Hello,

We build handling lines for regional warehouses and need a palletizing robot: a six-axis arm that rides on a floor track between two rows of pallets and moves cartons from any pallet to any other. We expect to build 60 a year.

The cell is fixed. Eighteen Euro pallets (EN 13698-1, 1,200 x 800 mm) stand in two rows of nine at 1,100 mm pitch, short ends to the track, with 1,200 mm between the rows. Full stacks reach 1.1 m above the floor. Fork trucks set the pallets down, and each must land within 15 mm sideways. Cartons measure up to 600 x 400 x 300 mm and 20 kg, and are packed so tightly that only their tops are free. A conveyor may follow later, so the wrist must reach 2.4 m from the arm's upright axis. Some customers will bring heavier tools with an ISO 9409-1-125-6-M10 face, so the arm must carry 165 kg there.

It works two shifts a day indoors, in card dust, at 5 to 40 °C. The carriage must run from end to end in 7 seconds, and a carton must land within 1 mm of the same place each time. After a power cut the robot must know its position without homing. The track and the arm's three main axes need mechanical stops that hold at full speed with the rated load.

Our own cabinet stands at one end of the track. It holds the motor amplifiers, on 400 V three-phase, and supplies 6 bar air. The floor is concrete and may be drilled. Without cabinet and pallets the machine may weigh 3.3 t, and the hoist on site lifts 800 kg.

We are a machine builder with a partner foundry. Our gantry mill covers 1.3 m at one setting, and we have no furnace for stress relief.

Regards

# The design

**What the cell asks of the arm**

1. **One arm for both rows.** From one spot an arm of 2.65 m reach covers about 4.2 m of a row at its far cartons (2 x √(2.65² − 1.6²)), so it must travel along most of the 9.6 m row. Two arms on one track, one for each row, would block each other's way. One arm serves both rows if it can turn right round.

2. **Links.** The shoulder stands 312 mm ahead of the upright axis J1, the lower arm is 1,075 long and the forearm 1,280, set 225 above the elbow. With J2 at its 76° limit the wrist reaches 312 + 1,043 + 1,300 = 2,655 mm.

3. **Load cases.** All masses are estimates. At full reach, load and wrist (225 kg at 2.3 m), forearm (140 at 1.8), elbow (190 at 1.1) and lower arm (170 at 0.5) put about 10 kNm on J2. About J1 it is some 12.6 kNm, a pair of 21 kN on rails 610 apart. The moving mass is 1,170 + 250 + 165 = 1,585 kg.

**A straight track from a short mill**

4. **Welded ladder.** A solid bed 690 x 80 would weigh 433 kg/m, or 4.2 t in all. Four modules of 2,450 mm in 80 x 80 x 6 hollow beams, with channels between them, weigh about a fifth of that. Each module has ten levelling feet with anchors, because the arm's moment lifts the far side.

5. **Seats.** The gantry mills half a module at a time, so the solid seat bars come in 1,225 mm lengths. They are welded on with 5 mm of stock (10 on the rack's ledge). Stress relief is sent out, then the seats are milled and ground. The grinding, in one set-up of 2.45 m, must go out too. Each size 45 rail is in three lengths, whose joints miss those of the modules.

6. **Rack drive.** A 63 mm ball screw 9 m long whips at about 100 rpm; with a 40 mm lead it would need 2,250. A module 4 rack has no such limit. A 20-tooth pinion behind an 8:1 gearbox runs at 358 rpm for 1.5 m/s, and the motor at 2,865. Accelerating 1,585 kg at 2 m/s² takes 3.2 kN, the drive's rated force.

7. **Track ends.** Limit switches act 310 mm before the buffers touch. At the drive's 8 kN peak the carriage stops in 223 mm, which leaves 87 for delay. Two emergency shock absorbers at each end take 2 x 1,500 J, against ½ x 1,585 x 1.5² = 1,780 J, an estimated 0.3 kJ in the motor's rotor and 8 kN x 75 mm = 0.6 kJ from a motor that still pushes, 2.7 kJ in all. Two of 1,130 J would fall 0.4 kJ short. The pair pushes back with about 42 kN. Three M16 screws hold each buffer bar by friction, with 3 x 130 kN x 0.15 = 58 kN; two would hold only 39.

**Holding 165 kg at arm's length**

8. **Balancer.** J2's motor and reducer give 25 Nm x 192.75 = 4.8 kNm before losses, 4.08 rated. A gas spring pulls 31 kN on a 200 mm lever and takes off 6.2 kNm. A coil spring with as flat a pull (25 to 31 kN over 215 mm) would need 1.1 m of deflection.

9. **Reducers.** All six are cycloidal. J1, J4 and J6 are hollow for the lines.

| Axis | Ratio, about | Rated Nm |
|---|---|---|
| J1 | 168 | 3,136 |
| J2 | 193 | 4,080 |
| J3 | 184 | 3,724 |
| J4 | 101 | 980 |
| J5 | 108 | 1,000 |
| J6 | 87 | 490 |

J4 sets the wrist's limit: after 60 Nm for the wrist itself, 165 kg may have its centre about 0.35 m beyond the tool face.

10. **Castings.** Base, turret, lower arm, elbow and wrist are ductile iron, for stiffness round the reducers. The forearm is A356: iron would be 2.7 times as heavy there, beyond a J3 that is already fully loaded.

**Stopping a runaway arm**

11. **J1.** A 50 mm dog against a fixed 40 mm post at 290 mm radius would cost 18° of the turn. Here the dog pushes a pin that slides along a slot, so the full 360° stays. Beyond it a crash damper absorbs 115 kN x 75 mm = 8.6 kJ. The blow is estimated at 6.2, and the motor pushes on with 7.84 kNm at 290 mm, or 27 kN, which adds 27 kN x 75 mm = 2.0. That makes 8.2 kJ, and a damper of 95 kN would miss it by 1.1. The pin's 40 mm neck sees 115 kN x 20.5 mm / 6,280 mm³ = 375 MPa, so it is heat-treated 42CrMo4.

12. **J2.** Dampers of 200 kN x 22 mm = 4.4 kJ strike a post. Its 44 mm neck sees 200 kN x 22 mm / 8,360 mm³ = 526 MPa, so it is heat-treated 42CrMo4; mild steel would bend.

13. **J3.** A post with a polyurethane bumper meets two horns. It holds at jogging speed only.

**Gripping by the top**

14. **Vacuum.** Side clamps can't enter a tight stack. Fifteen foam cells of 1,444 mm² hold 1.3 kN at 0.6 bar, 6.6 times the weight of a 20 kg carton.

**Lines through seven moving joints**

15. **Track.** An energy chain glides in a trough beside the rack. Its radius is 125 mm and no line is thicker than 12. Each of the ten lines has its own cell.

16. **Arm.** The harness rises through J1, loops outside J2 and J3, and passes through J4. Over J4 it has 1.25 m free, so a full turn twists it 288° a metre; the lines are robot grades for 360°.

17. **Position memory.** Four D cells keep the encoders counting without mains. They are changed from outside with the supply on.

**Making 60 a year**

- Large housings and forearm covers: sand cast with 1.2° draft and, as a rule, 3 mm on machined faces. Sixty a year suits patterns. The lower arm's seats, 1,075 mm apart, can be bored at one setting of the gantry; the faces round them span 1,413, so their ends need the cutter's overhang or a second setting.
- Track: sawn stock and cut plate, welded.
- Shafts, pins and flanges: turned, then drilled or milled.
- Small covers and encoder caps: moulded PC-ABS, with notches that need no slides.
- Bought: reducers, motor stators and rotors, brakes, bearings, rails, rack, gearbox, chain, gas spring, dampers, ejector.

**Building and servicing it**

1. Dowel, level and anchor the modules; fit rails, racks and troughs.
2. Fit the carriage and set the pinion's backlash. Lift it off again to ream and dowel the drive plate, which runs only 2 mm above a rail.
3. Lower base and turret as one onto two locating pins. At about 500 kg this is the heaviest lift.
4. Add lower arm, balancer, elbow, forearm and wrist in turn. The gas spring is charged only when both its pins are in.
5. Lay the harness, fit the gripper, and master each arm axis at its pair of gauge holes.

Each reducer has a grease inlet at one end and an outlet at the other. A window under the forearm's right cover gives access to J4's screws.

**Check against the brief**

- All 18 pallets: met. The carriage runs 8.27 m between limits, and the arm reaches the rest. For the nearest bottom carton, 400 mm deep and square to the track, J3 folds to about 79° of its 80°; for narrower ones the carriage must stand to one side.
- Clearing 1.1 m stacks: met. With the tool face at 1,777 mm, a 300 mm carton passes 83 above them.
- Pallets within 15 mm sideways: met at the guides, 10 mm of play each side, but missed at the far end if a pallet stands askew by the 5 mm gap behind it: 10 + 1,055 x 5 / 800 = 16.6. The guides need longer returns or a narrower span. The trough passes only 5 mm from the pallet guides.
- Reach 2.4 m: met, 2.65.
- 165 kg: met for short moves, within peak torque (9.3 kNm on J3, 12.2 on J2), and by the brakes in longer holds. With the forearm level J3 carries at least 3.9 kNm against 3.72 rated. J2 may see about 5 kNm with the forearm folded back, against 4.08. The motors alone would miss a continuous hold there, so after 5 s at rest the controller closes their 50 Nm brakes; they hold 9.2 kNm on J3 and 9.6 on J2. Motion in such poses must be brief, and J4's bearing also limits acceleration; the motors' heat over a shift and that bearing's moment must be worked out before release.
- End to end in 7 s: met by calculation, 8.27 / 1.5 + 0.75 = 6.3 s.
- 1 mm repeatability: to be tested.
- Position after a power cut: provided for. Cell life is to be tested, and so is the feed to the track's encoder, which has to go by way of the cabinet.
- Full-speed stops: missed on J2 and J3; both must be changed before release, and the model still has both unchanged. Met by calculation on the track, where each pair of shock absorbers takes 3.0 kJ against 2.7 with the motor still pushing. Not yet shown on J1, where each damper takes 8.6 kJ against 8.2, likewise with the motor pushing: the blow is only estimated, and must be worked out from the final masses. Above 6.6 kJ the damper needs more force or stroke. All four are to be tested. J2 relies on J3 giving way in the blow; its dampers and post must be worked out anew for a J3 that holds and a motor that drives on. J3 depends on the controller at speed; it needs crash dampers in place of the bumper, and a post and horns strong enough for them. Their stroke has to be worked out and may cost range that the nearest bottom carton needs; with the carriage half a metre to one side, J3 folds to only about 71° there.
- 20 kg cartons: holding force met by calculation; leakage through the card to be tested.
- Tool face: met, six M10 on a 125 mm circle, with an 80 mm pilot and a 10 mm dowel hole.
- Dust, temperature and two shifts: to be tested.
- 3.3 t: met on an estimate of 2.95 t.
- 800 kg hoist: met, about 500 kg.

design.py (build123d, millimetres) builds the pieces and their assembly, and ends with product, the parts list, where each made piece names the folder of its shop programs. Its other words: bodies: what moves as one, the first standing still; joins: how the copies of a body hold; joints: a tree, each at 0 in the pose drawn; stops: copies that meet at the end of a range; loops: pins that close a linkage; couples: gears, screws, belts and cables; followers: pushed along until they touch; cables: drawn only; order: each copy with the way it comes from, and how far; show: about six seconds of the product at work; stands: false if it is held, hung or bolted down; mounted: what a wall, door or bench holds; prop: only held or worked on; pushed: stays until it is moved on; yearly: how many are made in a year; spec: the ratings, loads, sizes and flows of such a product; drives: what moves each axis; tools: tool points with their payload; tolerances: datums, sizes and fits that matter, by piece. Part 1 of 6:

FILE: design.py
"""Six-axis palletizing robot of the 165 kg class on a floor track, with its eighteen pallet stations."""

import math
from bisect import bisect
from collections import defaultdict, namedtuple
from functools import cache
from itertools import accumulate

from build123d import *


# ---------------------------------------------------------------- axes
J2_OUT, J2_UP = 312, 670  # shoulder, from the middle of the base's underside
ARM = 1075  # J2 to J3
J4_UP = 225  # J3 to the forearm's axis
FOREARM = 1280  # along it to the wrist centre
WRIST = 215  # wrist centre to the tool face
CARRIAGE_X, TURN, LEAN, DIP = -1270, 3, 16, 48
OVERRUN = 1  # how far the hard stops of J1, J2 and J3 lie beyond the controller's limits
J2_RANGE, J3_RANGE = (-60 - OVERRUN, 76 + OVERRUN), (-150 - OVERRUN, 80 + OVERRUN)  # from upright, and from square to the lower arm

# ---------------------------------------------------------------- shop standards
PX, NX, PY, NY, PZ, NZ = (1, 0, 0), (-1, 0, 0), (0, 1, 0), (0, -1, 0), (0, 0, 1), (0, 0, -1)
PITCH = {3: 0.5, 4: 0.7, 5: 0.8, 6: 1, 8: 1.25, 10: 1.5, 12: 1.75, 16: 2, 20: 2.5}
TAP_DRILL = {3: 2.5, 4: 3.3, 5: 4.2, 6: 5, 8: 6.8, 10: 8.5, 12: 10.2, 16: 14, 20: 17.5}
CLEARANCE = {3: 3.4, 4: 4.5, 5: 5.5, 6: 6.6, 8: 9, 10: 11, 12: 13.5, 16: 17.5, 20: 22}
COUNTERBORE = {3: 6.5, 4: 8, 5: 10, 6: 11, 8: 15, 10: 18, 12: 20, 16: 26, 20: 33}
HEAD = {3: (5.5, 2.5), 4: (7, 3), 5: (8.5, 4), 6: (10, 5), 8: (13, 6), 10: (16, 8), 12: (18, 10), 16: (24, 14), 20: (30, 17)}  # ISO 4762: head, key
DRAFT, STOCK, PRINT = 1.2, 3, 25  # sand castings: degrees, metal left on faces that are machined, and the length of a core print
SLOPE = math.tan(math.radians(DRAFT))
SLIP, SEATED, SLIDING = 0.06, 0.012, 0.02  # on the diameter: play of a pilot, the grip on a bearing's rings, the play of a floating ring
LEAD = 0.8  # lead-in chamfers
ON_TOP, BELOW = (Align.CENTER, Align.CENTER, Align.MIN), (Align.CENTER, Align.CENTER, Align.MAX)

# Machined features. "out" points out of the metal, toward the tool.
Holes = namedtuple("Holes", "at out d depth kind size sink pitch through", defaults=(False,))
Seat = namedtuple("Seat", "at out d depth lead", defaults=(0,))
Pad = namedtuple("Pad", "at out corners stock", defaults=(12,))
Window = namedtuple("Window", "at out corners depth")
Rebate = namedtuple("Rebate", "at out inner d depth")


def tight(d):
    """The diameter of what is pressed into a hole of d."""
    return d + (0.05 if d <= 40 else 0.08)


def tapped(at, out, size, depth, fine=None):
    return Holes(at, out, size - fine if fine else TAP_DRILL[size], depth, "tap", size, 0, fine or PITCH[size])


def through(holes):
    return holes._replace(through=True)


def clear(at, out, size, depth, sink=0):
    """Screw holes; at is where the heads bear, at the foot of a counterbore that is sink high."""
    return Holes(at, out, CLEARANCE[size], depth, "drill", size, sink, 0)


def drilled(at, out, d, depth):
    return Holes(at, out, d, depth, "drill", 0, 0, 0)


def port(at, out, passage, d=5):
    """The M8 x 1 thread of a grease nipple or outlet plug, and the passage that leads on."""
    return [tapped([at], out, 8, 10, 1), drilled([at], out, d, passage)]


def drain(at, out, passage):
    """The M16 x 1.5 thread of a drain plug, and the passage that leads to it."""
    return [tapped([at], out, 16, 15, 1.5), drilled([at], out, 14.5, passage)]


def reamed(at, out, d, depth):
    return Holes(at, out, d, depth, "ream", 0, 0, 0)


def zero_hole(at, out):
    """One of a pair across a joint: a gauge with two pins enters both at the joint's zero, where its encoder is mastered."""
    return reamed([at], out, 6, 9)


def polar(radius, angle):
    return radius * math.cos(math.radians(angle)), radius * math.sin(math.radians(angle))


def leaning(radius, lean):
    """A place in a link's x and z, lean degrees forward of its z."""
    return polar(radius, 90 - lean)


def across(at, out):
    """The plane through at, square to an axis; sketches on it are in (x, y), (x, z) or (y, z)."""
    return Plane(at, *((PX, PZ) if out[2] else (PX, NY) if out[1] else (PY, PX)))


def spots(at, out, places):
    return [tuple(across(at, out).from_local_coords(p)) for p in places]


def ring(at, out, pcd, count, start=None):
    """A bolt circle; unless start is given it straddles the centre lines."""
    first = 180 / count if start is None else start
    return spots(at, out, [polar(pcd / 2, first + 360 * k / count) for k in range(count)])


def grid(us, vs):
    return [(u, v) for u in us for v in vs]


def oblong(u0, u1, v0, v1, r):
    """The corner circles of a rounded rectangle."""
    return [(u0 + r, v0 + r, r), (u1 - r, v0 + r, r), (u1 - r, v1 - r, r), (u0 + r, v1 - r, r)]


def hull(corners, grow=0):
    """The face inside a band laid anticlockwise round the circles (u, v, radius)."""
    circles = [(Vector(u, v), r + grow) for u, v, r in corners]
    if len(circles) == 1:
        return Face(Wire.make_circle(circles[0][1], Plane(circles[0][0])))
    pairs = list(zip(circles, circles[1:] + circles[:1]))
    normals = [math.degrees(math.atan2((q - p).Y, (q - p).X) - math.acos((r - s) / (q - p).length)) for (p, r), (q, s) in pairs]
    edges = []
    for k, ((p, r), (q, s)) in enumerate(pairs):
        wrap = (normals[k] - normals[k - 1]) % 360
        edges.append(Edge.make_three_point_arc(*(p + Vector(polar(r, normals[k] - wrap * part)) for part in (1, 0.5, 0))))
        edges.append(Edge.make_line(p + Vector(polar(r, normals[k])), q + Vector(polar(s, normals[k]))))
    return Face(Wire(edges))


def broken(outline):
    """The outline with each corner (u, v, chamfer) broken."""
    points = []
    for k, (u, v, *size) in enumerate(outline):
        if size and size[0]:
            for a, b, *_ in (outline[k - 1], outline[(k + 1) % len(outline)]):
                part = size[0] / math.hypot(a - u, b - v)
                points.append((u + (a - u) * part, v + (b - v) * part))
        else:
            points.append((u, v))
    return points


def polygon(outline):
    return Face(Wire.make_polygon(broken(outline)))


def turn(outline, at=(0, 0, 0), out=PZ, mode=Mode.ADD):
    """Revolves an outline of (radius, height) about the axis out."""
    plane = Plane(at, z_dir=out)
    revolve(Plane(at, plane.x_dir, -plane.y_dir) * polygon(outline), Axis(at, out), mode=mode)


def sleeve(bore, outside, z0, z1, lead=0):
    """The outline of a plain ring."""
    return [(bore / 2, z0, lead), (outside / 2, z0, lead), (outside / 2, z1, lead), (bore / 2, z1, lead)]


def prism(face, at, out, length, mode=Mode.ADD):
    extrude(across(at, out) * face, length, dir=out, mode=mode)


def block(x0, x1, y0, y1, z0, z1, mode=Mode.ADD):
    prism(polygon([(x0, y0), (x1, y0), (x1, y1), (x0, y1)]), (0, 0, z0), PZ, z1 - z0, mode)


def drafted(corners, at, out, length, edge=0, draft=DRAFT):
    """A cast boss that tapers away from the plane through at, with its far edge rounded."""
    foot = across(at, out) * hull(corners)
    boss = Solid.extrude_taper(foot if foot.normal_at().dot(Vector(out)) > 0 else -foot, Vector(out) * length, draft)
    return boss.fillet(edge, boss.faces().sort_by(Axis(at, out))[-1].edges()) if edge else boss


def slab(corners, at, pull, behind, ahead, edge=0):
    """A cast body that tapers both ways from the parting plane through at."""
    return drafted(corners, at, tuple(-v for v in pull), behind, edge) + drafted(corners, at, pull, ahead, edge)


def wedge(out, start, end, pull, parting=0, reach=700):
    """All between two roof-shaped faces across out, whose ridges lie in the parting plane: it gives flat ends their draft."""
    a, p, fall = Vector(out), Vector(pull), reach * SLOPE
    rim = [(start, 0), (start + fall, -reach), (end - fall, -reach), (end, 0), (end - fall, reach), (start + fall, reach)]
    side = a.cross(p) * reach
    return Solid.extrude(Face(Wire.make_polygon([a * u + p * (parting + v) - side for u, v in rim])), side * 2)


def machine(features):
    """Cuts faces, windows, seats and holes into the part that is being built."""
    for f in features:
        if isinstance(f, Pad):
            prism(hull(f.corners), f.at, f.out, f.stock, Mode.SUBTRACT)
        elif isinstance(f, Window):
            prism(hull(f.corners), f.at, f.out, -f.depth, Mode.SUBTRACT)
        elif isinstance(f, Rebate):
            turn(sleeve(f.inner, f.d, -f.depth, 0), f.at, f.out, Mode.SUBTRACT)
        elif isinstance(f, Seat):
            r = f.d / 2
            turn([(0, 0), *([(r + f.lead, 0), (r, -f.lead)] if f.lead else [(r, 0)]), (r, -f.depth), (0, -f.depth)], f.at, f.out, Mode.SUBTRACT)
        else:
            with Locations(*(Plane(p, z_dir=f.out) for p in f.at)):
                Cylinder(f.d / 2, f.depth + 3 * f.pitch, align=BELOW, mode=Mode.SUBTRACT)
                if f.kind == "tap":
                    Cylinder(f.size / 2, f.depth, align=BELOW, mode=Mode.SUBTRACT)
                if f.sink:
                    Cylinder(COUNTERBORE[f.size] / 2, f.sink, align=ON_TOP, mode=Mode.SUBTRACT)


def section(x, y0, y1, z0, z1, n, mid, skew, slope):
    """The two halves of a full oval across x, widest at height mid; skew makes it taller on its y0 side, slope is the draft."""
    y, half, edges = (y0 + y1) / 2, (y1 - y0) / 2, []
    for high in (z1 - mid, z0 - mid):
        lean = min(slope * abs(high), 0.6 * half)
        turns = [k * math.pi / 400 for k in range(401)]
        rise = [abs(math.sin(t)) ** (2 / n) if 0 < k < 400 else 0 for k, t in enumerate(turns)]
        wide = [math.copysign(abs(math.cos(t)) ** (2 / n), math.cos(t)) for t in turns]
        fine = [Vector(x, y + (half - lean * r) * w, mid + high * r * (1 - skew * w)) for w, r in zip(wide, rise)]
        run = [0, *accumulate((b - a).length for a, b in zip(fine, fine[1:]))]
        stops = [(bisect(run, s := run[-1] * k / 16) - 1, s) for k in range(1, 16)]
        points = [fine[0], *(fine[i] + (fine[i + 1] - fine[i]) * ((s - run[i]) / (run[i + 1] - run[i])) for i, s in stops), fine[-1]]
        ways = [Vector(0, -lean, way * high).normalized() * (run[-1] / 16) for way in (1, -1)]
        edges.append(Edge.make_spline(points, ways, parameters=list(range(17)), scale=False))
    return edges


def even(rows, count=24):
    """Rows at even steps, on curves that pass through the given ones and never overshoot them."""
    steps = [math.hypot(b[0] - a[0], max(abs(v - u) for u, v in zip(a[1:5], b[1:5]))) for a, b in zip(rows, rows[1:])]
    rates = [[(v - u) / h for u, v in zip(a, b)] for a, b, h in zip(rows, rows[1:], steps)]
    slopes = [rates[0], *([2 * p * q / (p + q) if p * q > 0 else 0 for p, q in zip(a, b)] for a, b in zip(rates, rates[1:])), rates[-1]]
    out = []
    for i in range(count):
        s, k = i * sum(steps) / (count - 1), 0
        while k < len(steps) - 1 and s > steps[k]:
            s, k = s - steps[k], k + 1
        t, h = s / steps[k], steps[k]
        out.append([(1 + 2 * t) * (1 - t) ** 2 * a + t * (1 - t) ** 2 * h * p + t * t * (3 - 2 * t) * b + t * t * (t - 1) * h * q
                    for a, b, p, q in zip(rows[k], rows[k + 1], slopes[k], slopes[k + 1])])
    return out


def inside(rows, wall):
    """The rows of the room within a wall."""
    near = [(rows[max(k - 1, 0)], rows[min(k + 1, len(rows) - 1)]) for k in range(len(rows))]
    return [(r[0], *(r[i] + wall * math.hypot(1, (b[i] - a[i]) / (b[0] - a[0])) * (1 if i % 2 else -1) for i in range(1, 5)), *r[5:]) for r, (a, b) in zip(rows, near)]


def domed(rows, depth):
    """The rows with their first end closed by a dome."""
    x, y0, y1, z0, z1, n, mid, skew = rows[0]
    y = (y0 + y1) / 2
    return [(x + depth * (1 - math.sqrt(1 - f * f)), y + (y0 - y) * f, y + (y1 - y) * f, mid + (z0 - mid) * f, mid + (z1 - mid) * f, n, mid, skew)
            for f in (0.08, 0.2, 0.35, 0.5, 0.65, 0.8, 0.9, 0.97, 1)] + list(rows[1:])


def skin(rows, at=Plane.XY, draft=1.5):
    """A smooth body along x through rows of (x, y0, y1, z0, z1, fullness, widest height, skew)."""
    return Solid.make_loft([at * Wire(section(*r, math.tan(math.radians(draft)))) for r in even(rows)])


def involute_teeth(module, count, backlash):
    """The face of a 20 degree spur gear with a tooth on +x."""
    pitch, angle = module * count / 2, math.radians(20)
    base, root, tip = pitch * math.cos(angle), pitch - 1.25 * module, pitch + module

    def half(r):
        roll = math.acos(min(base / r, 1))
        return math.degrees((math.pi * module / 2 - backlash) / (2 * pitch) + math.tan(angle) - angle - math.tan(roll) + roll)

    low, edges = max(base, root), []
    radii = (low, (2 * low + tip) / 3, tip)
    for k in range(count):
        at = 360 * k / count
        up, down = ([polar(r, at + side * half(r)) for r in radii] for side in (-1, 1))
        edges += [Edge.make_three_point_arc(*up), Edge.make_line(up[-1], down[-1]), Edge.make_three_point_arc(*down[::-1])]
        gap = [polar(root, at + half(root)), polar(root, at + 360 / count - half(root))]
        way = [down[0], *gap, polar(low, at + 360 / count - half(low))] if base > root else gap
        edges += [Edge.make_line(a, b) for a, b in zip(way, way[1:])]
    return Face(Wire(edges))


# Moulded covers, open at z = 0. Their screws sit in wells, or in scallops that open outward; ways are (place, direction, width, height, and perhaps depth) of cable notches,
# whose sides lean for the mould's shut-offs.
Hood = namedtuple("Hood", "corners height edge screws ways scallops size dimple", defaults=((), False, 5, 0))
MOULD_DRAFT, SHUT_OFF, HOOD_WALL, HOOD_FLOOR, DIMPLE = 1.1, 3.5, 3, 4, 4
HOOD_FILLET = HOOD_WALL / 2


def creases(part):
    """The edges above z = 0 at which two faces meet at an angle."""
    sides = defaultdict(list)
    for face in part.faces():
        for edge in face.edges():
            sides[edge].append(face.normal_at(edge @ 0.5))
    return [edge for edge, normals in sides.items() if normals[0].get_angle(normals[-1]) > 10 and (edge @ 0.5).Z > 0.01]


def hood_shape(hood, wall=0):
    """A cover's outside, or the room within its wall."""
    top, well = hood.height - wall, COUNTERBORE[hood.size] / 2 + 0.8 * wall
    with BuildPart() as shape:
        add(drafted([(u, v, r - wall) for u, v, r in hood.corners], (0, 0, 0), PZ, top, hood.edge - wall, MOULD_DRAFT))
        for u, v in hood.screws:
            far = Vector(u, v) + Vector(u, v).normalized() * 20
            add(drafted([(u, v, well), *[(far.X, far.Y, well + 4)] * hood.scallops], (0, 0, 0 if wall else HOOD_FLOOR), PZ, hood.height, draft=-MOULD_DRAFT), mode=Mode.SUBTRACT)
        if hood.dimple:
            turn([(0, top - DIMPLE), (hood.dimple + wall / 2 - DIMPLE, top - DIMPLE), (hood.dimple + wall / 2, top), (0, top)], mode=Mode.SUBTRACT)
        if wall:
            fillet(creases(shape.part), HOOD_FILLET)
        elif hood.dimple:
            fillet(shape.edges().filter_by_position(Axis.Z, top - DIMPLE - 0.01, top - DIMPLE + 0.01).sort_by(SortBy.LENGTH)[-1], HOOD_FILLET)
    return shape.part


def hood_screws(hood):
    """ISO 273 coarse, for the moulding's shrinkage."""
    return clear(spots((0, 0, HOOD_FLOOR), PZ, hood.screws), PZ, hood.size, HOOD_FLOOR)._replace(d=hood.size + 0.8)


def notch(at, out, wide, high, deep=12):
    r, flare = min(wide, high) / 3, high * math.tan(math.radians(SHUT_OFF))
    return Window((*at, 0), out, [(r - wide / 2 - flare, -r, r), (wide / 2 + flare - r, -r, r), (wide / 2 - r, high - r, r), (r - wide / 2, high - r, r)], deep)


def make_hood(hood, cuts=()):
    with BuildPart() as cover:
        add(hood_shape(hood))
        add(hood_shape(hood, HOOD_WALL), mode=Mode.SUBTRACT)
        machine([*(notch(*way) for way in hood.ways), hood_screws(hood), *cuts])
    return cover.part


# ---------------------------------------------------------------- standard parts
@cache
def make_screw(size, length):
    head, key = HEAD[size]
    with BuildPart() as screw:
        turn([(0, -length), (size / 2, -length, size / 20), (size / 2, 0), (head / 2, 0), (head / 2, size, size / 10), (0, size)])
        prism(polygon([polar(key / math.sqrt(3), 60 * k) for k in range(6)]), (0, 0, size), NZ, 0.55 * size, Mode.SUBTRACT)
    return screw.part


def make_tapping_screw(d, length):
    with BuildPart() as screw:
        turn([(0, -length), (d / 2, -length, d / 4), (d / 2, 0), (0.95 * d, 0), (0.95 * d, 0.75 * d, d / 4), (0, 0.75 * d)])
    return screw.part


def make_nut(size, flats, height):
    with BuildPart() as nut:
        prism(polygon([polar(flats / math.sqrt(3), 60 * k) for k in range(6)]), (0, 0, 0), PZ, height)
        Cylinder(size / 2, height, align=ON_TOP, mode=Mode.SUBTRACT)
    return nut.part


def make_ring(bore, outside, height, lead=0):
    """A washer, bush or lip seal."""
    with BuildPart() as part:
        turn(sleeve(bore, outside, 0, height, lead))
    return part.part


def make_pin(d, length, lead=1):
    with BuildPart() as pin:
        turn([(0, 0), (d / 2, 0, lead), (d / 2, length, lead), (0, length)])
    return pin.part


def make_bearing_ring(bearing, inner):
    """One ring of a deep-groove ball bearing of (bore, outside, width)."""
    bore, outside, width = bearing
    split = bore + 0.32 * (outside - bore)
    return make_ring(bore, split, width, 0.3) if inner else make_ring(split + 0.2, outside, width, 0.3)


DOWEL = (10, 24)  # ISO 2338
Key = namedtuple("Key", "wide high long sunk")  # DIN 6885 A


def key_outline(key):
    reach = (key.long - key.wide) / 2
    return [(0, -reach, key.wide / 2), (0, reach, key.wide / 2)]


def make_key(key):
    """It lies along z, with its back on x = 0."""
    with BuildPart() as part:
        prism(hull(key_outline(key)), (0, 0, 0), PX, key.high)
    return part.part


def key_seat(key, d, z):
    return Window((d / 2, 0, z), PX, key_outline(key), key.sunk)


def keyway_top(key, d):
    return d / 2 - key.sunk + key.high + 0.3


def keyway(key, d, z0, z1):
    block(0, keyway_top(key, d), -key.wide / 2, key.wide / 2, z0, z1, Mode.SUBTRACT)


def make_grub(size, length):
    """A set screw or socket plug; z = 0 is its top."""
    with BuildPart() as grub:
        turn([(0, -length), (size / 2, -length, 0.6), (size / 2, 0), (0, 0)])
        prism(polygon([polar(size / 2 / math.sqrt(3), 60 * k) for k in range(6)]), (0, 0, 0), NZ, size / 2, Mode.SUBTRACT)
    return grub.part


GLAND_THREAD = 8


def make_gland(size, flats, high, bore):
    r = 0.56 * flats
    with BuildPart() as gland:
        prism(polygon([polar(flats / math.sqrt(3), 60 * k) for k in range(6)]), (0, 0, 0), PZ, 3.5)
        turn([(0, -GLAND_THREAD), (size / 2, -GLAND_THREAD), (size / 2, 0), (0.4 * flats, 0), (0.4 * flats, 5.5), (r, 5.5), (r, high - 5), (0.4 * flats, high), (0, high)])
        machine([drilled([(0, 0, high)], PZ, bore, high + GLAND_THREAD)])
    return gland.part


EARTH_LUG_T, EARTH_LUG_REACH = 1, 17


def make_earth_lug():
    """DIN 46234, for an M5 screw; its wire leaves along +x."""
    with BuildPart() as lug:
        prism(hull([(0, 0, 5), (9, 0, 2.5)]), (0, 0, 0), PZ, EARTH_LUG_T)
        prism(hull([(0, 3, 2.8)]), (8, 0, 0), PX, EARTH_LUG_REACH - 8)
        machine([drilled([(0, 0, EARTH_LUG_T)], PZ, 5.3, EARTH_LUG_T)])
    return lug.part


def make_grease_nipple():
    """DIN 71412 A, M8 x 1."""
    with BuildPart() as nipple:
        turn([(0, -6), (4, -6), (4, 0), (5, 0), (5, 4), (2, 5), (2, 7), (3.2, 8.5), (2, 11), (0, 11)])
    return nipple.part


def make_drain_plug():
    """DIN 910, M16 x 1.5."""
    with BuildPart() as plug:
        turn([(0, -12), (8, -12), (8, 0), (11, 0), (11, 4), (0, 4)])
        prism(polygon([polar(17 / math.sqrt(3), 60 * k) for k in range(6)]), (0, 0, 4), PZ, 10)
    return plug.part


# Rubber-lined clamps hold the harness on both sides of each joint from J1 to J4: the bundle's diameter, its height over the seat,
# and for an angled clamp how steeply the bundle runs down through it, and how far ahead of the post
Clamp = namedtuple("Clamp", "bore stand tilt ahead", defaults=(0, 0))
BUNDLE_D, CLAMP_W, CLAMP_BAND, CLAMP_STUD = 32, 25, 5, 12
BASE_CLAMP, TURRET_CLAMP, LINK_CLAMP, FOREARM_CLAMP, LEAD_CLAMP = Clamp(64, 72), Clamp(BUNDLE_D, 72), Clamp(BUNDLE_D, 28), Clamp(BUNDLE_D, 120), Clamp(18, 20)
ARM_CLAMP = Clamp(BUNDLE_D, 57, 65, 23)


def clamp_threads(at, out):
    return tapped(at, out, 8, CLAMP_STUD + 3)


def clamp_eye(c):
    """The middle of a clamp's ring, with x along the bundle."""
    return Pos(c.ahead, 0, c.stand) * Rot(0, c.tilt, 0)


def make_harness_clamp(c):
    """z = 0 is the shoulder of its stud; its two halves and their lining are one body."""
    eye = clamp_eye(c)
    top = (eye * Pos(0, 0, -c.bore / 2 - 1)).position.Z
    with BuildPart() as clamp:
        turn([(0, -CLAMP_STUD), (4, -CLAMP_STUD), (4, 0), (7, 0), (7, top), (0, top)])
        turn(sleeve(c.bore, c.bore + 2 * CLAMP_BAND, -CLAMP_W / 2, CLAMP_W / 2, 1), eye.position, Plane(eye).x_dir)
    return clamp.part


# ---------------------------------------------------------------- servo motors: z is the shaft, the flange's face is z = 0
Motor = namedtuple("Motor", "flange corner spigot pcd screw body shield tie stator bore seat bearing seal end end_long end_screw key brake")
LARGE = Motor(174, 232, 114.3, 200, 12, 160, 170, 5, 140, 104, 34, (30, 62, 16), 42, 24, 50, 8, Key(8, 7, 36, 4), 116)  # 25 Nm, 75 peak
SMALL = Motor(130, 166, 110, 145, 8, 120, 128, 4, 102, 60, 28, (25, 52, 15), 37, 19, 32, 6, Key(6, 6, 22, 3.5), 86)  # 12 Nm, 36 peak
FLANGE_T, SPIGOT_H, SHOULDER_Z, SEAL_H = 16, 3, 4, 7
FRONT_BEARING_Z, FRONT_WALL_Z, WINDING = -7, -24, 9
STACK_Z, POLES = (-135, -35), 10
HOUSING_Z, SHIELD_Z, CAP_Z = -150, -208, -240  # rear faces
REAR_BEARING, REAR_BEARING_Z = (20, 47, 14), -165  # 6204
WAVE_WASHER, FLOAT = (40, 46.5, 3), 0.5  # as fitted between the brake and the rear bearing, and how far that can slide forward
BRAKE_Z, BRAKE_SEAT, BRAKE_KEY = (-202, -168), 18, Key(6, 6, 28, 3.5)
SHAFT_TAIL_Z, MAGNET = -201, (6, 3)
HOLDER_D, HOLDER_LONG, HOLDER_PIN, HOLDER_PRESS = 12, 14, (6, 9), 0.03  # brass, which keeps the encoder's magnet 11 from the steel shaft
STATOR_PIN, STATOR_PIN_SUNK = (6, 12), 3  # it carries the torque when the warm housing eases its shrink fit
BOARD_Z, BOARD_T, BOARD_D, BOARD_SCREWS = -218, 1.6, 56, [(0, -22), (0, 22)]
POWER_Z, SIGNAL_Z = -188, -222
TIE_LONG, SHIELD_RIM, CAP_DIMPLE = 45, 2, 0.27


def tie_pcd(m):
    return (m.stator + m.shield) / 2


def motor_mount(m):
    return clear(ring((0, 0, -FLANGE_T), NZ, m.pcd, 4), NZ, m.screw, FLANGE_T)


def motor_ties(m):
    seat = HOUSING_Z - TIE_LONG + 2 * m.tie
    return clear(ring((0, 0, seat), NZ, tie_pcd(m), 4, 22.5), NZ, m.tie, HOUSING_Z - seat, seat - SHIELD_Z)


def brake_screws(m):
    return clear(ring((0, 0, BRAKE_Z[0]), NZ, m.brake - 12, 3, 60), NZ, 4, BRAKE_Z[1] - BRAKE_Z[0])


def cap_hood(m):
    """The encoder cap; its own z points away from the motor."""
    return Hood([(0, 0, m.shield / 2 - SHIELD_RIM - 0.2)], SHIELD_Z - CAP_Z, 6, [polar(tie_pcd(m) / 2 - 1, 22.5 + 90 * k) for k in range(4)], (), True, 4, CAP_DIMPLE * m.shield)


def lead_way(m):
    """Where the stator's leads pass the end shield."""
    return m.stator / 2 - 5


def motor_housing_bore(m):
    """The turned inside, from the rear to the spigot."""
    outside = m.bearing[1] - SEATED
    return [(m.stator / 2, HOUSING_Z, LEAD), (m.stator / 2, STACK_Z[1]), (m.stator / 2 - 3, STACK_Z[1]), (m.stator / 2 - 3, FRONT_WALL_Z), (outside / 2, FRONT_WALL_Z, LEAD),
            (outside / 2, FRONT_BEARING_Z), (m.seal / 2 + 2, FRONT_BEARING_Z), (m.seal / 2 + 2, FRONT_BEARING_Z + 1), (m.seal / 2 - 2, FRONT_BEARING_Z + 1),
            (m.seal / 2 - 2, SPIGOT_H - SEAL_H), (m.seal / 2, SPIGOT_H - SEAL_H), (m.seal / 2, SPIGOT_H, LEAD)]


def stator_pin_hole(m, above, depth):
    return reamed([(m.stator / 2 + above, 0, sum(STACK_Z) / 2)], PX, STATOR_PIN[0], above + depth)


def motor_housing_holes(m):
    return [motor_mount(m), tapped(ring((0, 0, HOUSING_Z), NZ, tie_pcd(m), 4, 22.5), NZ, m.tie, 2 * m.tie + 2), stator_pin_hole(m, 13, 1)]


def motor_housing_casting(m):
    side, cut = m.flange / 2 - 6, (m.corner / 2 - 6) * math.sqrt(2) - (m.flange / 2 - 6)
    flange = [(*tuple(Vector(u, v).rotate(Axis.Z, 90 * k))[:2], 6) for k in range(4) for u, v in ((side, cut), (cut, side))]
    length = -FLANGE_T - HOUSING_Z + STOCK
    body = [(*polar((m.body / 2 + length * SLOPE - 8) / math.cos(math.radians(22.5)), 22.5 + 45 * k), 8) for k in range(8)]
    with BuildPart() as casting:
        add(drafted(flange, (0, 0, -FLANGE_T), PZ, FLANGE_T + 2))
        add(drafted([(0, 0, m.spigot / 2 + STOCK)], (0, 0, 2), PZ, SPIGOT_H))
        add(drafted(body, (0, 0, -FLANGE_T), NZ, length))
        add(drafted([(0, 0, m.stator / 2 - 4)], (0, 0, HOUSING_Z - STOCK), PZ, FRONT_WALL_Z - HOUSING_Z, 6), mode=Mode.SUBTRACT)
    return casting.part


def make_motor_housing(m):
    with BuildPart() as housing:
        add(motor_housing_casting(m))
        spigot = (m.spigot - SLIP) / 2
        turn([(0, HOUSING_Z - 9), (m.corner, HOUSING_Z - 9), (m.corner, HOUSING_Z), *motor_housing_bore(m), (spigot, SPIGOT_H, LEAD), (spigot, 0), (m.corner, 0), (m.corner, 9), (0, 9)], mode=Mode.SUBTRACT)
        machine(motor_housing_holes(m))
    return housing.part


def shield_outline(m):
    front, spigot, rim = HOUSING_Z + 4, (m.stator - SLIP) / 2, m.shield / 2 - SHIELD_RIM
    seat, lip = (REAR_BEARING[1] + SLIDING) / 2, REAR_BEARING_Z + REAR_BEARING[2] + FLOAT
    return [(20, lip), (seat, lip), (seat, BRAKE_Z[1], LEAD), (m.stator / 2, BRAKE_Z[1]), (m.stator / 2, SHIELD_Z, LEAD), (rim, SHIELD_Z), (rim, SHIELD_Z - SHIELD_RIM, 0.4), (m.shield / 2, SHIELD_Z - SHIELD_RIM, 0.4),
            (m.shield / 2, HOUSING_Z, LEAD), (spigot, HOUSING_Z), (spigot, front, LEAD), (20, front)]


def socket_x(m):
    return m.shield / 2 - 2


def shield_cuts(m):
    x = socket_x(m)
    return [motor_ties(m), tapped([(*p[:2], BRAKE_Z[1]) for p in brake_screws(m).at], NZ, 4, 13), tapped([(u, -v, SHIELD_Z) for u, v in cap_hood(m).screws], NZ, 4, 10),
            drilled([(lead_way(m), 0, BRAKE_Z[1])], NZ, 6, 22), Pad((x, 0, POWER_Z), PX, oblong(-26, 26, -19, 19, 6), 4), through(tapped([(x, 0, POWER_Z)], PX, 20, x - m.stator / 2 + 1, 1.5))]


def make_motor_shield(m):
    with BuildPart() as shield:
        turn(shield_outline(m))
        machine(shield_cuts(m))
    return shield.part


def shaft_outline(m):
    journal, _, width = m.bearing
    tip, collar, step = SHOULDER_Z + m.end_long, (m.seat + 4) / 2, REAR_BEARING_Z + REAR_BEARING[2]
    seat, end = tight(m.seat) / 2, (m.end - 0.02) / 2
    return [(0, SHAFT_TAIL_Z), (BRAKE_SEAT / 2, SHAFT_TAIL_Z, 0.5), (BRAKE_SEAT / 2, REAR_BEARING_Z - 2), ((REAR_BEARING[0] + SEATED) / 2, REAR_BEARING_Z - 2, 0.5), ((REAR_BEARING[0] + SEATED) / 2, step),
            (13, step), (13, STACK_Z[0] - 4), (seat, STACK_Z[0] - 4, 0.5), (seat, STACK_Z[1]), (collar, STACK_Z[1]), (collar, FRONT_BEARING_Z - width), ((journal + SEATED) / 2, FRONT_BEARING_Z - width),
            ((journal + SEATED) / 2, SHOULDER_Z, 0.5), (end, SHOULDER_Z), (end, tip, 0.5), (0, tip)]


def shaft_cuts(m):
    return [tapped([(0, 0, SHOULDER_Z + m.end_long)], PZ, m.end_screw, 2.5 * m.end_screw), reamed([(0, 0, SHAFT_TAIL_Z)], NZ, HOLDER_PIN[0], HOLDER_PIN[1] + 1),
            key_seat(m.key, m.end, SHOULDER_Z + m.end_long / 2), key_seat(BRAKE_KEY, BRAKE_SEAT, sum(BRAKE_Z) / 2)]


def make_motor_shaft(m):
    with BuildPart() as shaft:
        turn(shaft_outline(m))
        machine(shaft_cuts(m))
    return shaft.part


MAGNET_HOLDER = [(0, -HOLDER_LONG), (HOLDER_D / 2, -HOLDER_LONG, 0.5), (HOLDER_D / 2, 0), ((HOLDER_PIN[0] + HOLDER_PRESS) / 2, 0), ((HOLDER_PIN[0] + HOLDER_PRESS) / 2, HOLDER_PIN[1], 0.5), (0, HOLDER_PIN[1])]
MAGNET_SEAT = Seat((0, 0, -HOLDER_LONG), NZ, MAGNET[0] + 0.1, MAGNET[1])


def make_magnet_holder():
    """z = 0 is the shaft's tail."""
    return make_turned(MAGNET_HOLDER, [MAGNET_SEAT])


def signal_x(m):
    return m.shield / 2 - SHIELD_RIM - 0.3


def signal_thread(m):
    return through(tapped([(signal_x(m), 0, SHIELD_Z - SIGNAL_Z)], PX, 12, HOOD_WALL + 1, 1))


def cap_moulding(m):
    hood, seat = cap_hood(m), SHIELD_Z - BOARD_Z + BOARD_T
    with BuildPart() as cap:
        add(make_hood(hood))
        for place in BOARD_SCREWS:
            add(drafted([(*place, 3.2)], (0, 0, hood.height - DIMPLE - 1), NZ, hood.height - DIMPLE - 1 - seat, draft=MOULD_DRAFT))
        machine([drilled(spots((0, 0, seat), NZ, BOARD_SCREWS), NZ, 2.3, 13)])
    return cap.part


def make_motor_cap(m):
    with BuildPart() as cap:
        add(cap_moulding(m))
        machine([signal_thread(m)])
    return cap.part


def make_stator(m):
    """Laminations with their potted tooth coils."""
    z0, z1 = STACK_Z
    r, back, bore = tight(m.stator) / 2, m.stator / 2 - 6, m.bore / 2
    with BuildPart() as stator:
        turn([(bore, z0), (bore + 2, z0), (bore + 2, z0 - WINDING, 3), (back, z0 - WINDING, 3), (back, z0), (r, z0), (r, z1, 0.5), (back, z1), (back, z1 + WINDING, 3), (bore + 2, z1 + WINDING, 3), (bore + 2, z1), (bore, z1)])
        machine([stator_pin_hole(m, 1, STATOR_PIN_SUNK)])
    return stator.part


def make_rotor(m):
    """A lightened hub with its magnets."""
    long = STACK_Z[1] - STACK_Z[0]
    with BuildPart() as rotor:
        turn(sleeve(m.seat, m.bore - 1.6, *STACK_Z))
        with Locations((0, 0, STACK_Z[0])), PolarLocations(m.bore / 2, POLES):
            Box(7, 3, long, align=ON_TOP, mode=Mode.SUBTRACT)
        machine([drilled(ring((0, 0, STACK_Z[1]), PZ, (m.seat + m.bore) / 2 - 2, POLES), PZ, (m.bore - m.seat) // 5 - 1, long)])
    return rotor.part


def make_brake_body(m):
    z0, z1 = BRAKE_Z
    with BuildPart() as brake:
        turn([(16, z0), (m.brake / 2, z0), (m.brake / 2, z1), (16, z1), (16, z1 - 4), (m.brake / 2 - 11, z1 - 4), (m.brake / 2 - 11, z1 - 12), (16, z1 - 12)])
        machine([brake_screws(m)])
    return brake.part


def make_brake_disc(m):
    z0, z, bore = BRAKE_Z[0] + 2, BRAKE_Z[1], (BRAKE_SEAT + SLIDING) / 2
    with BuildPart() as disc:
        turn([(bore, z0), (15, z0), (15, z - 11.8), (m.brake / 2 - 12, z - 11.8), (m.brake / 2 - 12, z - 4.2), (15, z - 4.2), (15, z - 2), (bore, z - 2, 0.5)])
        keyway(BRAKE_KEY, BRAKE_SEAT, z0, z)
    return disc.part


def make_encoder_board():
    with BuildPart() as board:
        Cylinder(BOARD_D / 2, BOARD_T, align=ON_TOP)
        machine([drilled(spots((0, 0, BOARD_T), PZ, BOARD_SCREWS), PZ, 3.2, BOARD_T)])
    return board.part


Plug = namedtuple("Plug", "thread pitch d rise reach")
POWER_PLUG, SIGNAL_PLUG, PLUG_THREAD = Plug(20, 1.5, 26, 20, 46), Plug(12, 1, 16, 20, 46), 8


def make_connector(p):
    """An angled socket with its keyed plug; the lead leaves along +x."""
    top, nut = p.rise + p.d / 2 + 1, (p.d / 2 + 5, 0.75 * p.reach)
    with BuildPart() as connector:
        turn([(0, -PLUG_THREAD), (p.thread / 2, -PLUG_THREAD), (p.thread / 2, 0), (p.d / 2, 0), (p.d / 2, top, 3), (0, top)])
        turn([(0, 0), (0.42 * p.d, 0), (0.42 * p.d, nut[0]), (p.d / 2, nut[0]), (p.d / 2, nut[1], 1), (0.4 * p.d, nut[1]), (0.33 * p.d, p.reach), (0, p.reach)], (0, 0, p.rise), PX)
    return connector.part


def motor_seat(m, at, out, depth):
    """What a motor needs of the piece that carries it: a pilot and four threads."""
    return [Seat(at, out, m.spigot, SPIGOT_H + 1, LEAD), tapped(ring(at, out, m.pcd, 4), out, m.screw, depth)]


# ---------------------------------------------------------------- cycloidal reducers: z is the axis, the output face is z = 0
Reducer = namedtuple("Reducer", "outside body long flange case_pcd case_screws case_size output pcd screws size bore ratio")
J1_RV = Reducer(440, 370, 101, (-85, -50), 410, 16, 12, 300, 240, 16, 16, 141, 35.6)  # hollow, 3136 Nm
J2_RV = Reducer(325, 270, 137, (-50, -15), 298, 16, 12, 240, 180, 12, 16, 33, 192.75)  # 4900 Nm
J3_RV = Reducer(295, 245, 131, (-50, -15), 270, 16, 12, 220, 180, 12, 16, 33, 184)  # 3724 Nm; its motor turns with the carrier, which takes one off the ratio
J4_RV = Reducer(256, 216, 83, (-75, -8), 236, 12, 8, 176, 132, 8, 10, 101, 36.75)  # hollow, 1176 Nm
J5_RV = Reducer(208, 170, 80, (-28, -10), 190, 12, 8, 146, 110, 12, 10, 41, 81)  # with a pulley shaft, 1000 Nm
J6_RV = Reducer(192, 160, 65, (-25, -5), 176, 12, 6, 130, 100, 8, 8, 67, 32.5)  # hollow, 490 Nm
PILOT = 3  # how deep an output sits in its link
J5_SINK = 12
REAR_COVER = 9  # it shuts the J3 reducer's grease off from the harness
GREASE_INLETS = {J3_RV: tapped([(70, 0, -J3_RV.long - REAR_COVER)], NZ, 8, REAR_COVER - 1, 1), J5_RV: tapped([(79, 0, -J5_RV.long)], NZ, 8, 8, 1)}  # at the end away from the output
OUTPUT_SEAL_WALL, OUTPUT_SEAL_H = 8, 10


def case_holes(rv):
    z0, z1 = rv.flange
    if rv is J5_RV:
        return tapped(ring((0, 0, z0), NZ, rv.case_pcd, rv.case_screws), NZ, rv.case_size, z1 - z0)
    sink = {J4_RV: 10, J6_RV: 6}.get(rv, 0)
    return clear(ring((0, 0, z1 - sink), PZ, rv.case_pcd, rv.case_screws), PZ, rv.case_size, z1 - z0 - sink, sink)


def output_holes(rv):
    if rv is J5_RV:
        return clear(ring((0, 0, J5_SINK - rv.long), NZ, rv.pcd, rv.screws), NZ, rv.size, rv.long - J5_SINK, J5_SINK)
    return tapped(ring((0, 0, 0), PZ, rv.pcd, rv.screws, 0 if rv is J3_RV else None), PZ, rv.size, 2 * rv.size)


def race(rv, play):
    """The two main bearings, between the case and the carrier."""
    r = rv.output / 2 + play
    return [(r, -0.8 * rv.long), (r + 5, -0.75 * rv.long), (r + 5, -0.3 * rv.long), (r, -0.25 * rv.long)]


def case_front(rv):
    return max(rv.flange[1], -8)


def output_seal(rv):
    """The lip seal in the case's front, which runs on the output: bore, outside, height."""
    return rv.output, rv.output + 2 * OUTPUT_SEAL_WALL, OUTPUT_SEAL_H


def make_reducer_case(rv):
    z0, z1 = rv.flange
    body, bore, front = (rv.body - SLIP) / 2, rv.output / 2 + 0.05, case_front(rv)
    tail = [(body - 8, -rv.long), (body - 8, z0 - 22), (body, z0 - 22, 1)] if rv.long > 120 else [(body, -rv.long, 1)]
    nose = [(body, z1), (body, front, 1)] if front > z1 else []
    with BuildPart() as case:
        turn([(bore, -rv.long), *tail, (body, z0), (rv.outside / 2, z0, 1), (rv.outside / 2, z1, 1), *nose, (bore, front), *race(rv, 0.05)[::-1]])
        machine([case_holes(rv), Seat((0, 0, front), PZ, *output_seal(rv)[1:], 0.5)])
        if rv is J3_RV:
            turn([(0, -rv.long - REAR_COVER), (100, -rv.long - REAR_COVER, 1), (100, -rv.long - 4), (body - 8, -rv.long - 4, 1), (body - 8, -rv.long), (bore, -rv.long), (bore, -rv.long - 1), (0, -rv.long - 1)])
        if rv in GREASE_INLETS:
            machine([GREASE_INLETS[rv]._replace(pitch=0)])
    return case.part


def input_race(rv, play=0):
    """The bearing in which a hollow input or a pulley shaft runs."""
    r, z = rv.bore / 2 - 0.5, -rv.long / 2
    return [(r + play, z - 6 - play), (r + 4 + play, z - 6 - play), (r + 4 + play, z + 6 + play), (r + play, z + 6 + play)]


def make_reducer_carrier(rv):
    r = (rv.output - SLIP) / 2
    with BuildPart() as carrier:
        turn([(rv.bore / 2, -rv.long), (r, -rv.long), *race(rv, -SLIP / 2), (r, 0, 1), (rv.bore / 2, 0)])
        if rv not in (J2_RV, J3_RV):
            turn(input_race(rv, 0.04), mode=Mode.SUBTRACT)
        if rv is J2_RV:
            machine([Seat((0, 0, -rv.long), NZ, 46, 24)])
        machine([output_holes(rv)])
    return carrier.part


INPUT_WEB, INPUT_LONG = 10, 150


def make_input_gear():
    """The reducer's own first pinion, bored for a large motor's shaft; it stands on the shaft's shoulder."""
    bore = LARGE.end_long + 0.5
    with BuildPart() as gear:
        turn([(LARGE.end / 2, 0, 0.5), (21, 0), (21, bore + 1), (16, bore + 4), (16, INPUT_LONG, 1), (7.5, INPUT_LONG), (7.5, bore + INPUT_WEB), (4.5, bore + INPUT_WEB), (4.5, bore), (LARGE.end / 2, bore)])
        keyway(LARGE.key, LARGE.end, 0, bore)
    return gear.part


CentreGear = namedtuple("CentreGear", "module pinion wheel face hub proud bore pcd screws size grip")
J1_GEARS = CentreGear(2.5, 21, 99, 24, 19, 11, 90, 116, 8, 8, 33)
J4_GEARS = CentreGear(2, 38, 104, 20, 44, 12, 68, 84, 6, 6, 50)
BACKLASH = 0.15


def sleeve_holes(rv, gears):
    return tapped(ring((0, 0, -rv.long - gears.proud), NZ, gears.pcd, gears.screws), NZ, gears.size, 2 * gears.size + 2)


def make_input_sleeve(rv, gears):
    """The hollow input of a reducer, which runs in the carrier."""
    with BuildPart() as part:
        turn(sleeve(gears.bore, rv.bore - 1 - SLIP, -rv.long - gears.proud, -15, 0.5))
        turn(input_race(rv, -SLIP / 2))
        machine([sleeve_holes(rv, gears)])
    return part.part


def centres(gears):
    return gears.module * (gears.pinion + gears.wheel) / 2


def wheel_outline(rv, g):
    tip, top, pilot = g.module * (g.wheel / 2 + 1), g.hub + g.face, (rv.bore - 1) / 2
    return [(g.bore / 2, 0), (pilot, 0), (pilot, -PILOT, 0.5), (pilot + 8, -PILOT, LEAD), (pilot + 8, g.hub), (tip, g.hub), (tip, top), (g.bore / 2, top, LEAD)]


def wheel_holes(g):
    return clear(ring((0, 0, g.grip), PZ, g.pcd, g.screws), PZ, g.size, g.grip, g.hub + g.face - g.grip)


def cut_teeth(module, count, z0, z1):
    prism(hull([(0, 0, module * count)]) - involute_teeth(module, count, BACKLASH), (0, 0, z0), PZ, z1 - z0, Mode.SUBTRACT)


def make_centre_gear(rv, g):
    with BuildPart() as gear:
        turn([(r + 0.5 * (r > g.module * g.wheel / 2), *rest) for r, *rest in wheel_outline(rv, g)])
        cut_teeth(g.module, g.wheel, g.hub, g.hub + g.face)
        machine([wheel_holes(g)])
    return gear.part


def pinion_outline(m, g):
    tip, top, hub = g.module * (g.pinion / 2 + 1), m.end_long + 0.5, m.end / 2 + 8
    return [(m.end / 2, 0, 0.5), (hub, 0, 0.5), (hub, top - g.face - 4), (tip, top - g.face - 4), (tip, top), (m.end / 2, top, 0.5)]


def make_pinion(m, g):
    top = m.end_long + 0.5
    with BuildPart() as pinion:
        turn([(r + 0.5 * (r > g.module * g.pinion / 2), *rest) for r, *rest in pinion_outline(m, g)])
        cut_teeth(g.module, g.pinion, top - g.face - 4, top)
        keyway(m.key, m.end, 0, top)
    return pinion.part


Tube = namedtuple("Tube", "bore outside long foot head")  # turned 2 smaller at the foot, where it is pressed in, and at the head, for the seal


def tube_outline(t):
    r, end = t.outside / 2, t.outside / 2 - 1
    return [(t.bore / 2, 0, 1), (tight(2 * end) / 2, 0, 0.5), (tight(2 * end) / 2, t.foot), (r, t.foot), (r, t.long - t.head), (end, t.long - t.head), (end, t.long, LEAD), (t.bore / 2, t.long, 1)]


def make_turned(outline, cuts=()):
    """A piece that is turned to its outline, and then drilled or milled."""
    with BuildPart() as part:
        turn(outline)
        machine(cuts)
    return part.part


def make_cable_tube(t):
    return make_turned(tube_outline(t))


def make_plate(face, thickness, cuts=()):
    """A flat piece on z = 0."""
    with BuildPart() as plate:
        prism(face, (0, 0, 0), PZ, thickness)
        machine(cuts)
    return plate.part


# ---------------------------------------------------------------- hard stops
# J1 and J2 run into crash dampers, which fold at an even force and are renewed afterwards. J1's are sized for the rated load at full speed and reach, with the motor still pushing; J2's must still be worked out anew for that
Damper = namedtuple("Damper", "long stroke kilonewtons")
J1_DAMPER, J2_DAMPER = Damper(115, 75, 115), Damper(34, 22, 200)
DAMPER_D, DAMPER_NOSE, DAMPER_STUD = 44, 24, 10
DAMPER_THREAD = tapped([(0, 0, 0)], NZ, 8, 18)
J2_POST, J3_POST = (210, 130), (205, 46)  # on the turret and the elbow: radius from the axis, and degrees forward of upright
# J2: a damper on each of the lower arm's two horns strikes a post, which stays elastic. The arm, the balancer and its rod are clear for the 6 degrees of their stroke
J2_POST_D, J2_POST_SUNK, J2_POST_HEAD, J2_POST_LONG, J2_POST_BOSS = 65, 95, 44, 72, 52
J2_POST_OUTLINE = [(0, -J2_POST_SUNK), (tight(J2_POST_D) / 2, -J2_POST_SUNK, 1), (tight(J2_POST_D) / 2, 0), (J2_POST_D / 2 + 3, 0), (J2_POST_D / 2 + 3, 5),
                   (J2_POST_HEAD / 2, J2_POST_LONG - DAMPER_D - 1), (J2_POST_HEAD / 2, J2_POST_LONG, 1), (0, J2_POST_LONG)]
J2_HORN_Y, J2_DAMPER_Y, J2_HORN_FACE = (108, 185), 134, J2_POST_HEAD / 2 + J2_DAMPER.long
# J3: two horns strike a post with a bumper
POST_D, POST_SUNK, POST_HEAD, POST_BOSS = 40, 60, 8, 33
BUMPER_D, BUMPER_LONG = 54, 75
STOP_POST = [(0, -POST_SUNK), (tight(POST_D) / 2, -POST_SUNK, 1), (tight(POST_D) / 2, BUMPER_LONG), (BUMPER_D / 2 - 3, BUMPER_LONG), (BUMPER_D / 2 - 3, BUMPER_LONG + POST_HEAD, 1), (0, BUMPER_LONG + POST_HEAD)]
HORN_R, HORN_Y = 20, (110, 160)
# J1: a dog behind the turret pushes a trailing pin along a T-slot on the base, so that the turret can make a full turn. A damper lies at each end of the slot
J1_STOP_R, DOG_W, DOG_HALF, DOG_Z, DOG_LUG_Y = 290, 50, 35, 267, 38
TRAILING_D, TRAILING_H, TRAILING_LONG, TRAILING_PLAY = 40, 83, 100, 0.3
TRAIL = round((DOG_W + TRAILING_D) / 2 + J1_STOP_R * math.radians(OVERRUN))
SLOTTED_W, SLOTTED_T, SLOTTED_Z, SLOTTED_FLOOR, SLOTTED_END = 85, 70, 193, 22, 25
SLOT_W, TEE_W, TEE_H, LIPS_X = 42, 57, 20, 104  # the lips hold the pin's heel down to the end of a damper's stroke; the pin goes in beyond them
DAMPER_X, DAMPER_Z = TRAIL + TRAILING_LONG / 2 + J1_DAMPER.long, SLOTTED_FLOOR + DAMPER_D / 2 + 2
SLOTTED_LONG, SLOTTED_DOWEL = 2 * (DAMPER_X + SLOTTED_END), (20, 40)
TRAILING_FOOT = oblong(-TRAILING_LONG / 2, TRAILING_LONG / 2, (1 - TEE_W) / 2, (TEE_W - 1) / 2, 6)
TRAILING_WEB = oblong(-TRAILING_LONG / 2, TRAILING_LONG / 2, (TRAILING_PLAY - SLOT_W) / 2, (SLOT_W - TRAILING_PLAY) / 2, 6)
TRAILING_STEPS = [(TRAILING_FOOT, TEE_H - TRAILING_PLAY), (TRAILING_WEB, SLOTTED_T - SLOTTED_FLOOR - 1), ([(0, 0, TRAILING_D / 2)], TRAILING_H)]

SLOTTED_SCREWS = clear([(x, 0, SLOTTED_FLOOR - 13) for x in (-90, -64, 64, 90)], PZ, 12, SLOTTED_FLOOR - 13, 13)
SLOTTED_DOWELS = through(reamed([(x, 0, SLOTTED_FLOOR) for x in (-32, 32)], PZ, SLOTTED_DOWEL[0], SLOTTED_FLOOR))
DAMPER_SCREWS = [clear([(end * SLOTTED_LONG / 2, 0, DAMPER_Z)], (end, 0, 0), 8, SLOTTED_END) for end in (-1, 1)]
SLOTTED_CUTS = [*(Window((0, 0, SLOTTED_T), PZ, oblong(*ends, -wide / 2, wide / 2, 9), SLOTTED_T - SLOTTED_FLOOR)
                  for ends, wide in (((-LIPS_X - 20, LIPS_X + 20), SLOT_W), ((-DAMPER_X, -LIPS_X), TEE_W), ((LIPS_X, DAMPER_X), TEE_W))),
                Window((0, 0, SLOTTED_FLOOR + TEE_H), PZ, oblong(-LIPS_X - 40, LIPS_X + 40, -TEE_W / 2, TEE_W / 2, 25), TEE_H), SLOTTED_SCREWS, SLOTTED_DOWELS, *DAMPER_SCREWS]
SLOTTED_AT = Pos(J1_STOP_R, 0, SLOTTED_Z) * Rot(0, 0, 90)


def under_block(holes):
    return [tuple((SLOTTED_AT * Pos(*p[:2])).position) for p in holes.at]


def make_stop_post():
    """z = 0 is the face of its boss."""
    return make_turned(STOP_POST)


def make_j2_post():
    """z = 0 is the face of its boss."""
    return make_turned(J2_POST_OUTLINE)


def damper_outline(damper):
    r, neck = DAMPER_D / 2, damper.long - 6
    return [(r, 0, 3), (r, neck, 1), (DAMPER_NOSE / 2 + 4, neck), (DAMPER_NOSE / 2, damper.long), (0, damper.long)]


def make_j1_damper():
    return make_turned([(0, 0), *damper_outline(J1_DAMPER)], [DAMPER_THREAD])


def make_j2_damper():
    return make_turned([(0, -DAMPER_STUD), (4, -DAMPER_STUD), (4, 0), *damper_outline(J2_DAMPER)])


def make_trailing_pin():
    """It slides on z = 0, along x."""
    with BuildPart() as pin:
        for corners, high in TRAILING_STEPS:
            prism(hull(corners), (0, 0, 0), PZ, high)
    return pin.part


def make_slotted_block():
    return make_plate(flat_section(SLOTTED_LONG, SLOTTED_W), SLOTTED_T, SLOTTED_CUTS)


# ---------------------------------------------------------------- base: origin under J1, axes as the track's
FOOT, FOOT_T, BASE_H, DRUM_R, DRUM_WALL = 520, 35, 286, 248, 24
NECK_X, NECK_W, NECK_H = 335, 240, 195  # the tunnel to the connector box
DECK_Z = (175, 205)
BASE_BOLTS = [(sx * a, sy * b) for sy in (-1, 1) for a, b in ((226, 178), (178, 226)) for sx in (-1, 1)]
BASE_PINS = [(-120, 226), (120, -226)]  # a round and a flat-sided pin in the carriage plate locate the base
PIN_HEAD, PIN_SHANK, PIN_ROOM = (20, 17.5), (12, 25), 0.5  # each pin is shut in between its shoulder and the floor of the blind hole that it enters
J1_TUBE = Tube(70, 82, 220, 30, 35)
BOX_W, BOX_H, BOX_D, BOX_WALL, BOX_BACK, BOX_Z = 510, 190, 80, 14, 8, 102
BOX_WINDOW = oblong(-80, 80, -50, 55, 15)
BOX_SCREWS = grid((-108, 108), (-55, 60))
PANEL_SCREWS = grid((-200, 0, 200), (7 - BOX_H / 2, BOX_H / 2 - 7))
PANEL_T = 4
DRAIN_AT = (-244.5, 0, 190)
DRAIN_SLOT = Window((0, 0, DECK_Z[1]), PZ, [(-104, 0, 8), (-58, 0, 8)], DECK_Z[1] - DRAIN_AT[2] + 8)  # old grease leaves the reducer's output side by it
BASE_CLAMP_AT = (277.5, 0, DECK_Z[0] - 5)  # it hangs from the tunnel's roof

BASE_FEET = clear(spots((0, 0, FOOT_T - 2), PZ, BASE_BOLTS), PZ, 20, FOOT_T - 2, 3)
J1_OUTPUT_SCREWS = clear(ring((0, 0, DECK_Z[0] + 2), NZ, J1_RV.pcd, J1_RV.screws), NZ, 16, DECK_Z[1] - DECK_Z[0] - 2, 3)
BASE_CUTS = [Pad((0, 0, 0), NZ, oblong(-FOOT / 2 - 3, NECK_X + 9, -FOOT / 2 - 3, FOOT / 2 + 3, 40)), J1_OUTPUT_SCREWS,
             Pad((0, 0, DECK_Z[1] + PILOT), PZ, [(0, 0, 180)]), Seat((0, 0, DECK_Z[1] + PILOT), PZ, J1_RV.output, PILOT, LEAD), Seat((0, 0, DECK_Z[1]), PZ, J1_TUBE.outside - 2, 32, LEAD), BASE_FEET,
             DRAIN_SLOT, Pad((J1_STOP_R, 0, SLOTTED_Z), PZ, oblong(-SLOTTED_W / 2 - 1, SLOTTED_W / 2 + 20, -NECK_W / 2 - 12, NECK_W / 2 + 12, 11)),
             Pad((NECK_X, 0, 0), PX, oblong(-FOOT / 2 - 3, FOOT / 2 + 3, -8, NECK_H + 5, 4)), tapped(spots((NECK_X, 0, BOX_Z), PX, BOX_SCREWS), PX, 8, 15),
             *drain(DRAIN_AT, NX, 138), clamp_threads([BASE_CLAMP_AT], NZ), tapped(under_block(SLOTTED_SCREWS), PZ, 12, 18), zero_hole((0, DRUM_R - 5, 272), PY),
             reamed(under_block(SLOTTED_DOWELS), PZ, SLOTTED_DOWEL[0], SLOTTED_Z - BASE_CLAMP_AT[2] + 1), reamed(spots((0, 0, 0), NZ, BASE_PINS), NZ, PIN_HEAD[0], PIN_HEAD[1] + PIN_ROOM)]


def base_casting():
    low = (0, 0, -STOCK)
    with BuildPart() as casting:
        add(drafted(oblong(-FOOT / 2, NECK_X - 2, -FOOT / 2, FOOT / 2, 45), low, PZ, FOOT_T + STOCK, 5))
        add(drafted([(0, 0, DRUM_R)], low, PZ, BASE_H + STOCK, 3))
        add(drafted(oblong(150, NECK_X + 6, -NECK_W / 2, NECK_W / 2, 10), low, PZ, NECK_H + STOCK, 4))
        for angle in (45, 135, 225, 315):
            add(Rot(0, 0, angle) * (drafted(oblong(200, 310, -11, 11, 8), (0, 0, 20), PZ, 150) & Solid.revolve(Plane.XZ * polygon([(0, 0), (305, 0), (305, 30), (258, 70), (240, 165), (0, 165)]), 360, Axis.Z)))
        turn([(0, BASE_H), (229, BASE_H), (226, DECK_Z[1] - 2, 5), (180, DECK_Z[1] - 2), (172, DECK_Z[1] + PILOT + STOCK), (0, DECK_Z[1] + PILOT + STOCK)], mode=Mode.SUBTRACT)
    return casting.part


def base_core():
    low = (0, 0, -STOCK)
    with BuildPart() as core:
        add(drafted(oblong(NECK_X - 20, NECK_X + 2 * PRINT, -88, 88, 10), low, PZ, DECK_Z[0] - 10))
        split(bisect_by=Plane.YZ.offset(NECK_X + 2), keep=Keep.TOP)
        prism(hull(BOX_WINDOW), (NECK_X + 10, 0, BOX_Z), NX, 50)
        add(drafted([(0, 0, DRUM_R - DRUM_WALL)], low, PZ, DECK_Z[0] + STOCK, 12))
        add(drafted(oblong(150, NECK_X - 20, 22 - NECK_W / 2, NECK_W / 2 - 22, 14), low, PZ, DECK_Z[0] - 2, 8))
        add(drafted([(0, 0, DRUM_R - 2 * DRUM_WALL)], low, NZ, PRINT))
    return core.part


def machined(casting, cuts, *cores):
    """A casting, less its cores, with its faces, seats and holes."""
    with BuildPart() as part:
        add(casting)
        for core in cores:
            add(core, mode=Mode.SUBTRACT)
        machine(cuts)
    return part.part


def make_base():
    return machined(base_casting(), BASE_CUTS, base_core())


def make_locating_pin(head, shank, flat_sided=False):
    """Head and shank are (diameter, length), and meet at z = 0. A flat-sided head is a diamond, which bears along y only."""
    r, high, grip, sunk = (head[0] - SLIDING) / 2, head[1], (shank[0] + SLIDING) / 2, shank[1]
    with BuildPart() as pin:
        turn([(0, -sunk), (grip, -sunk, LEAD), (grip, 0), (r, 0), (r, high - r / 2), (0.85 * r, high), (0, high)])
        for side in (-r, r) * flat_sided:
            prism(polygon([(side * u, side * v) for u, v in ((0.25, 1), (0.8, 0), (0.25, -1), (2, -1), (2, 1))]), (0, 0, 0), PZ, high, Mode.SUBTRACT)
    return pin.part


# The connector box lies on its back: z points away from the base.
BOX_MOUNT = clear(spots((0, 0, BOX_BACK - 1.5), PZ, BOX_SCREWS), PZ, 8, BOX_BACK - 1.5, 3)
EARTH_AT = (150, 0, BOX_BACK)
BOX_RIM = oblong(-BOX_W / 2, BOX_W / 2, -BOX_H / 2, BOX_H / 2, 20)
BOX_CUTS = [Pad((0, 0, 0), NZ, [(u, v, r + 2) for u, v, r in BOX_RIM]), Pad((0, 0, BOX_D), PZ, [(u, v, r + 2) for u, v, r in BOX_RIM]), Window((0, 0, BOX_BACK), PZ, BOX_WINDOW, BOX_BACK), BOX_MOUNT,
            tapped(spots((0, 0, BOX_D), PZ, PANEL_SCREWS), PZ, 5, 12), through(tapped([EARTH_AT], PZ, 5, BOX_BACK))]


def box_casting():
    return drafted(BOX_RIM, (0, 0, BOX_D + 2), NZ, BOX_D + 4, 6)


def box_core():
    room = oblong(BOX_WALL - BOX_W / 2, BOX_W / 2 - BOX_WALL, BOX_WALL - BOX_H / 2, BOX_H / 2 - BOX_WALL, 10)
    return drafted(room, (0, 0, BOX_D + 2), NZ, BOX_D + 2 - BOX_BACK, 5) + drafted([(0.8 * u, 0.6 * v, r) for u, v, r in room], (0, 0, BOX_D + 2), PZ, PRINT)


def make_connector_box():
    return machined(box_casting(), BOX_CUTS, box_core())


# Sockets of the panel: arm power, signals, air
SOCKETS = [((45, -38), Plug(32, 1.5, 56, 36, 80)), ((0, 12), Plug(25, 1.5, 32, 24, 56)), ((-45, 42), Plug(16, 1.5, 20, 18, 36))]
PANEL_MOUNT = clear(spots((0, 0, PANEL_T), PZ, PANEL_SCREWS), PZ, 5, PANEL_T)
# The encoders' cells lie in a closed case that is let into the panel. Its lid comes off from outside, so they are changed with the supply on and the box shut
BATTERY_X, CASE_HALF, CASE_DEEP, CASE_FLANGE, CASE_LID_T = -175, 38, 60, 8, 4
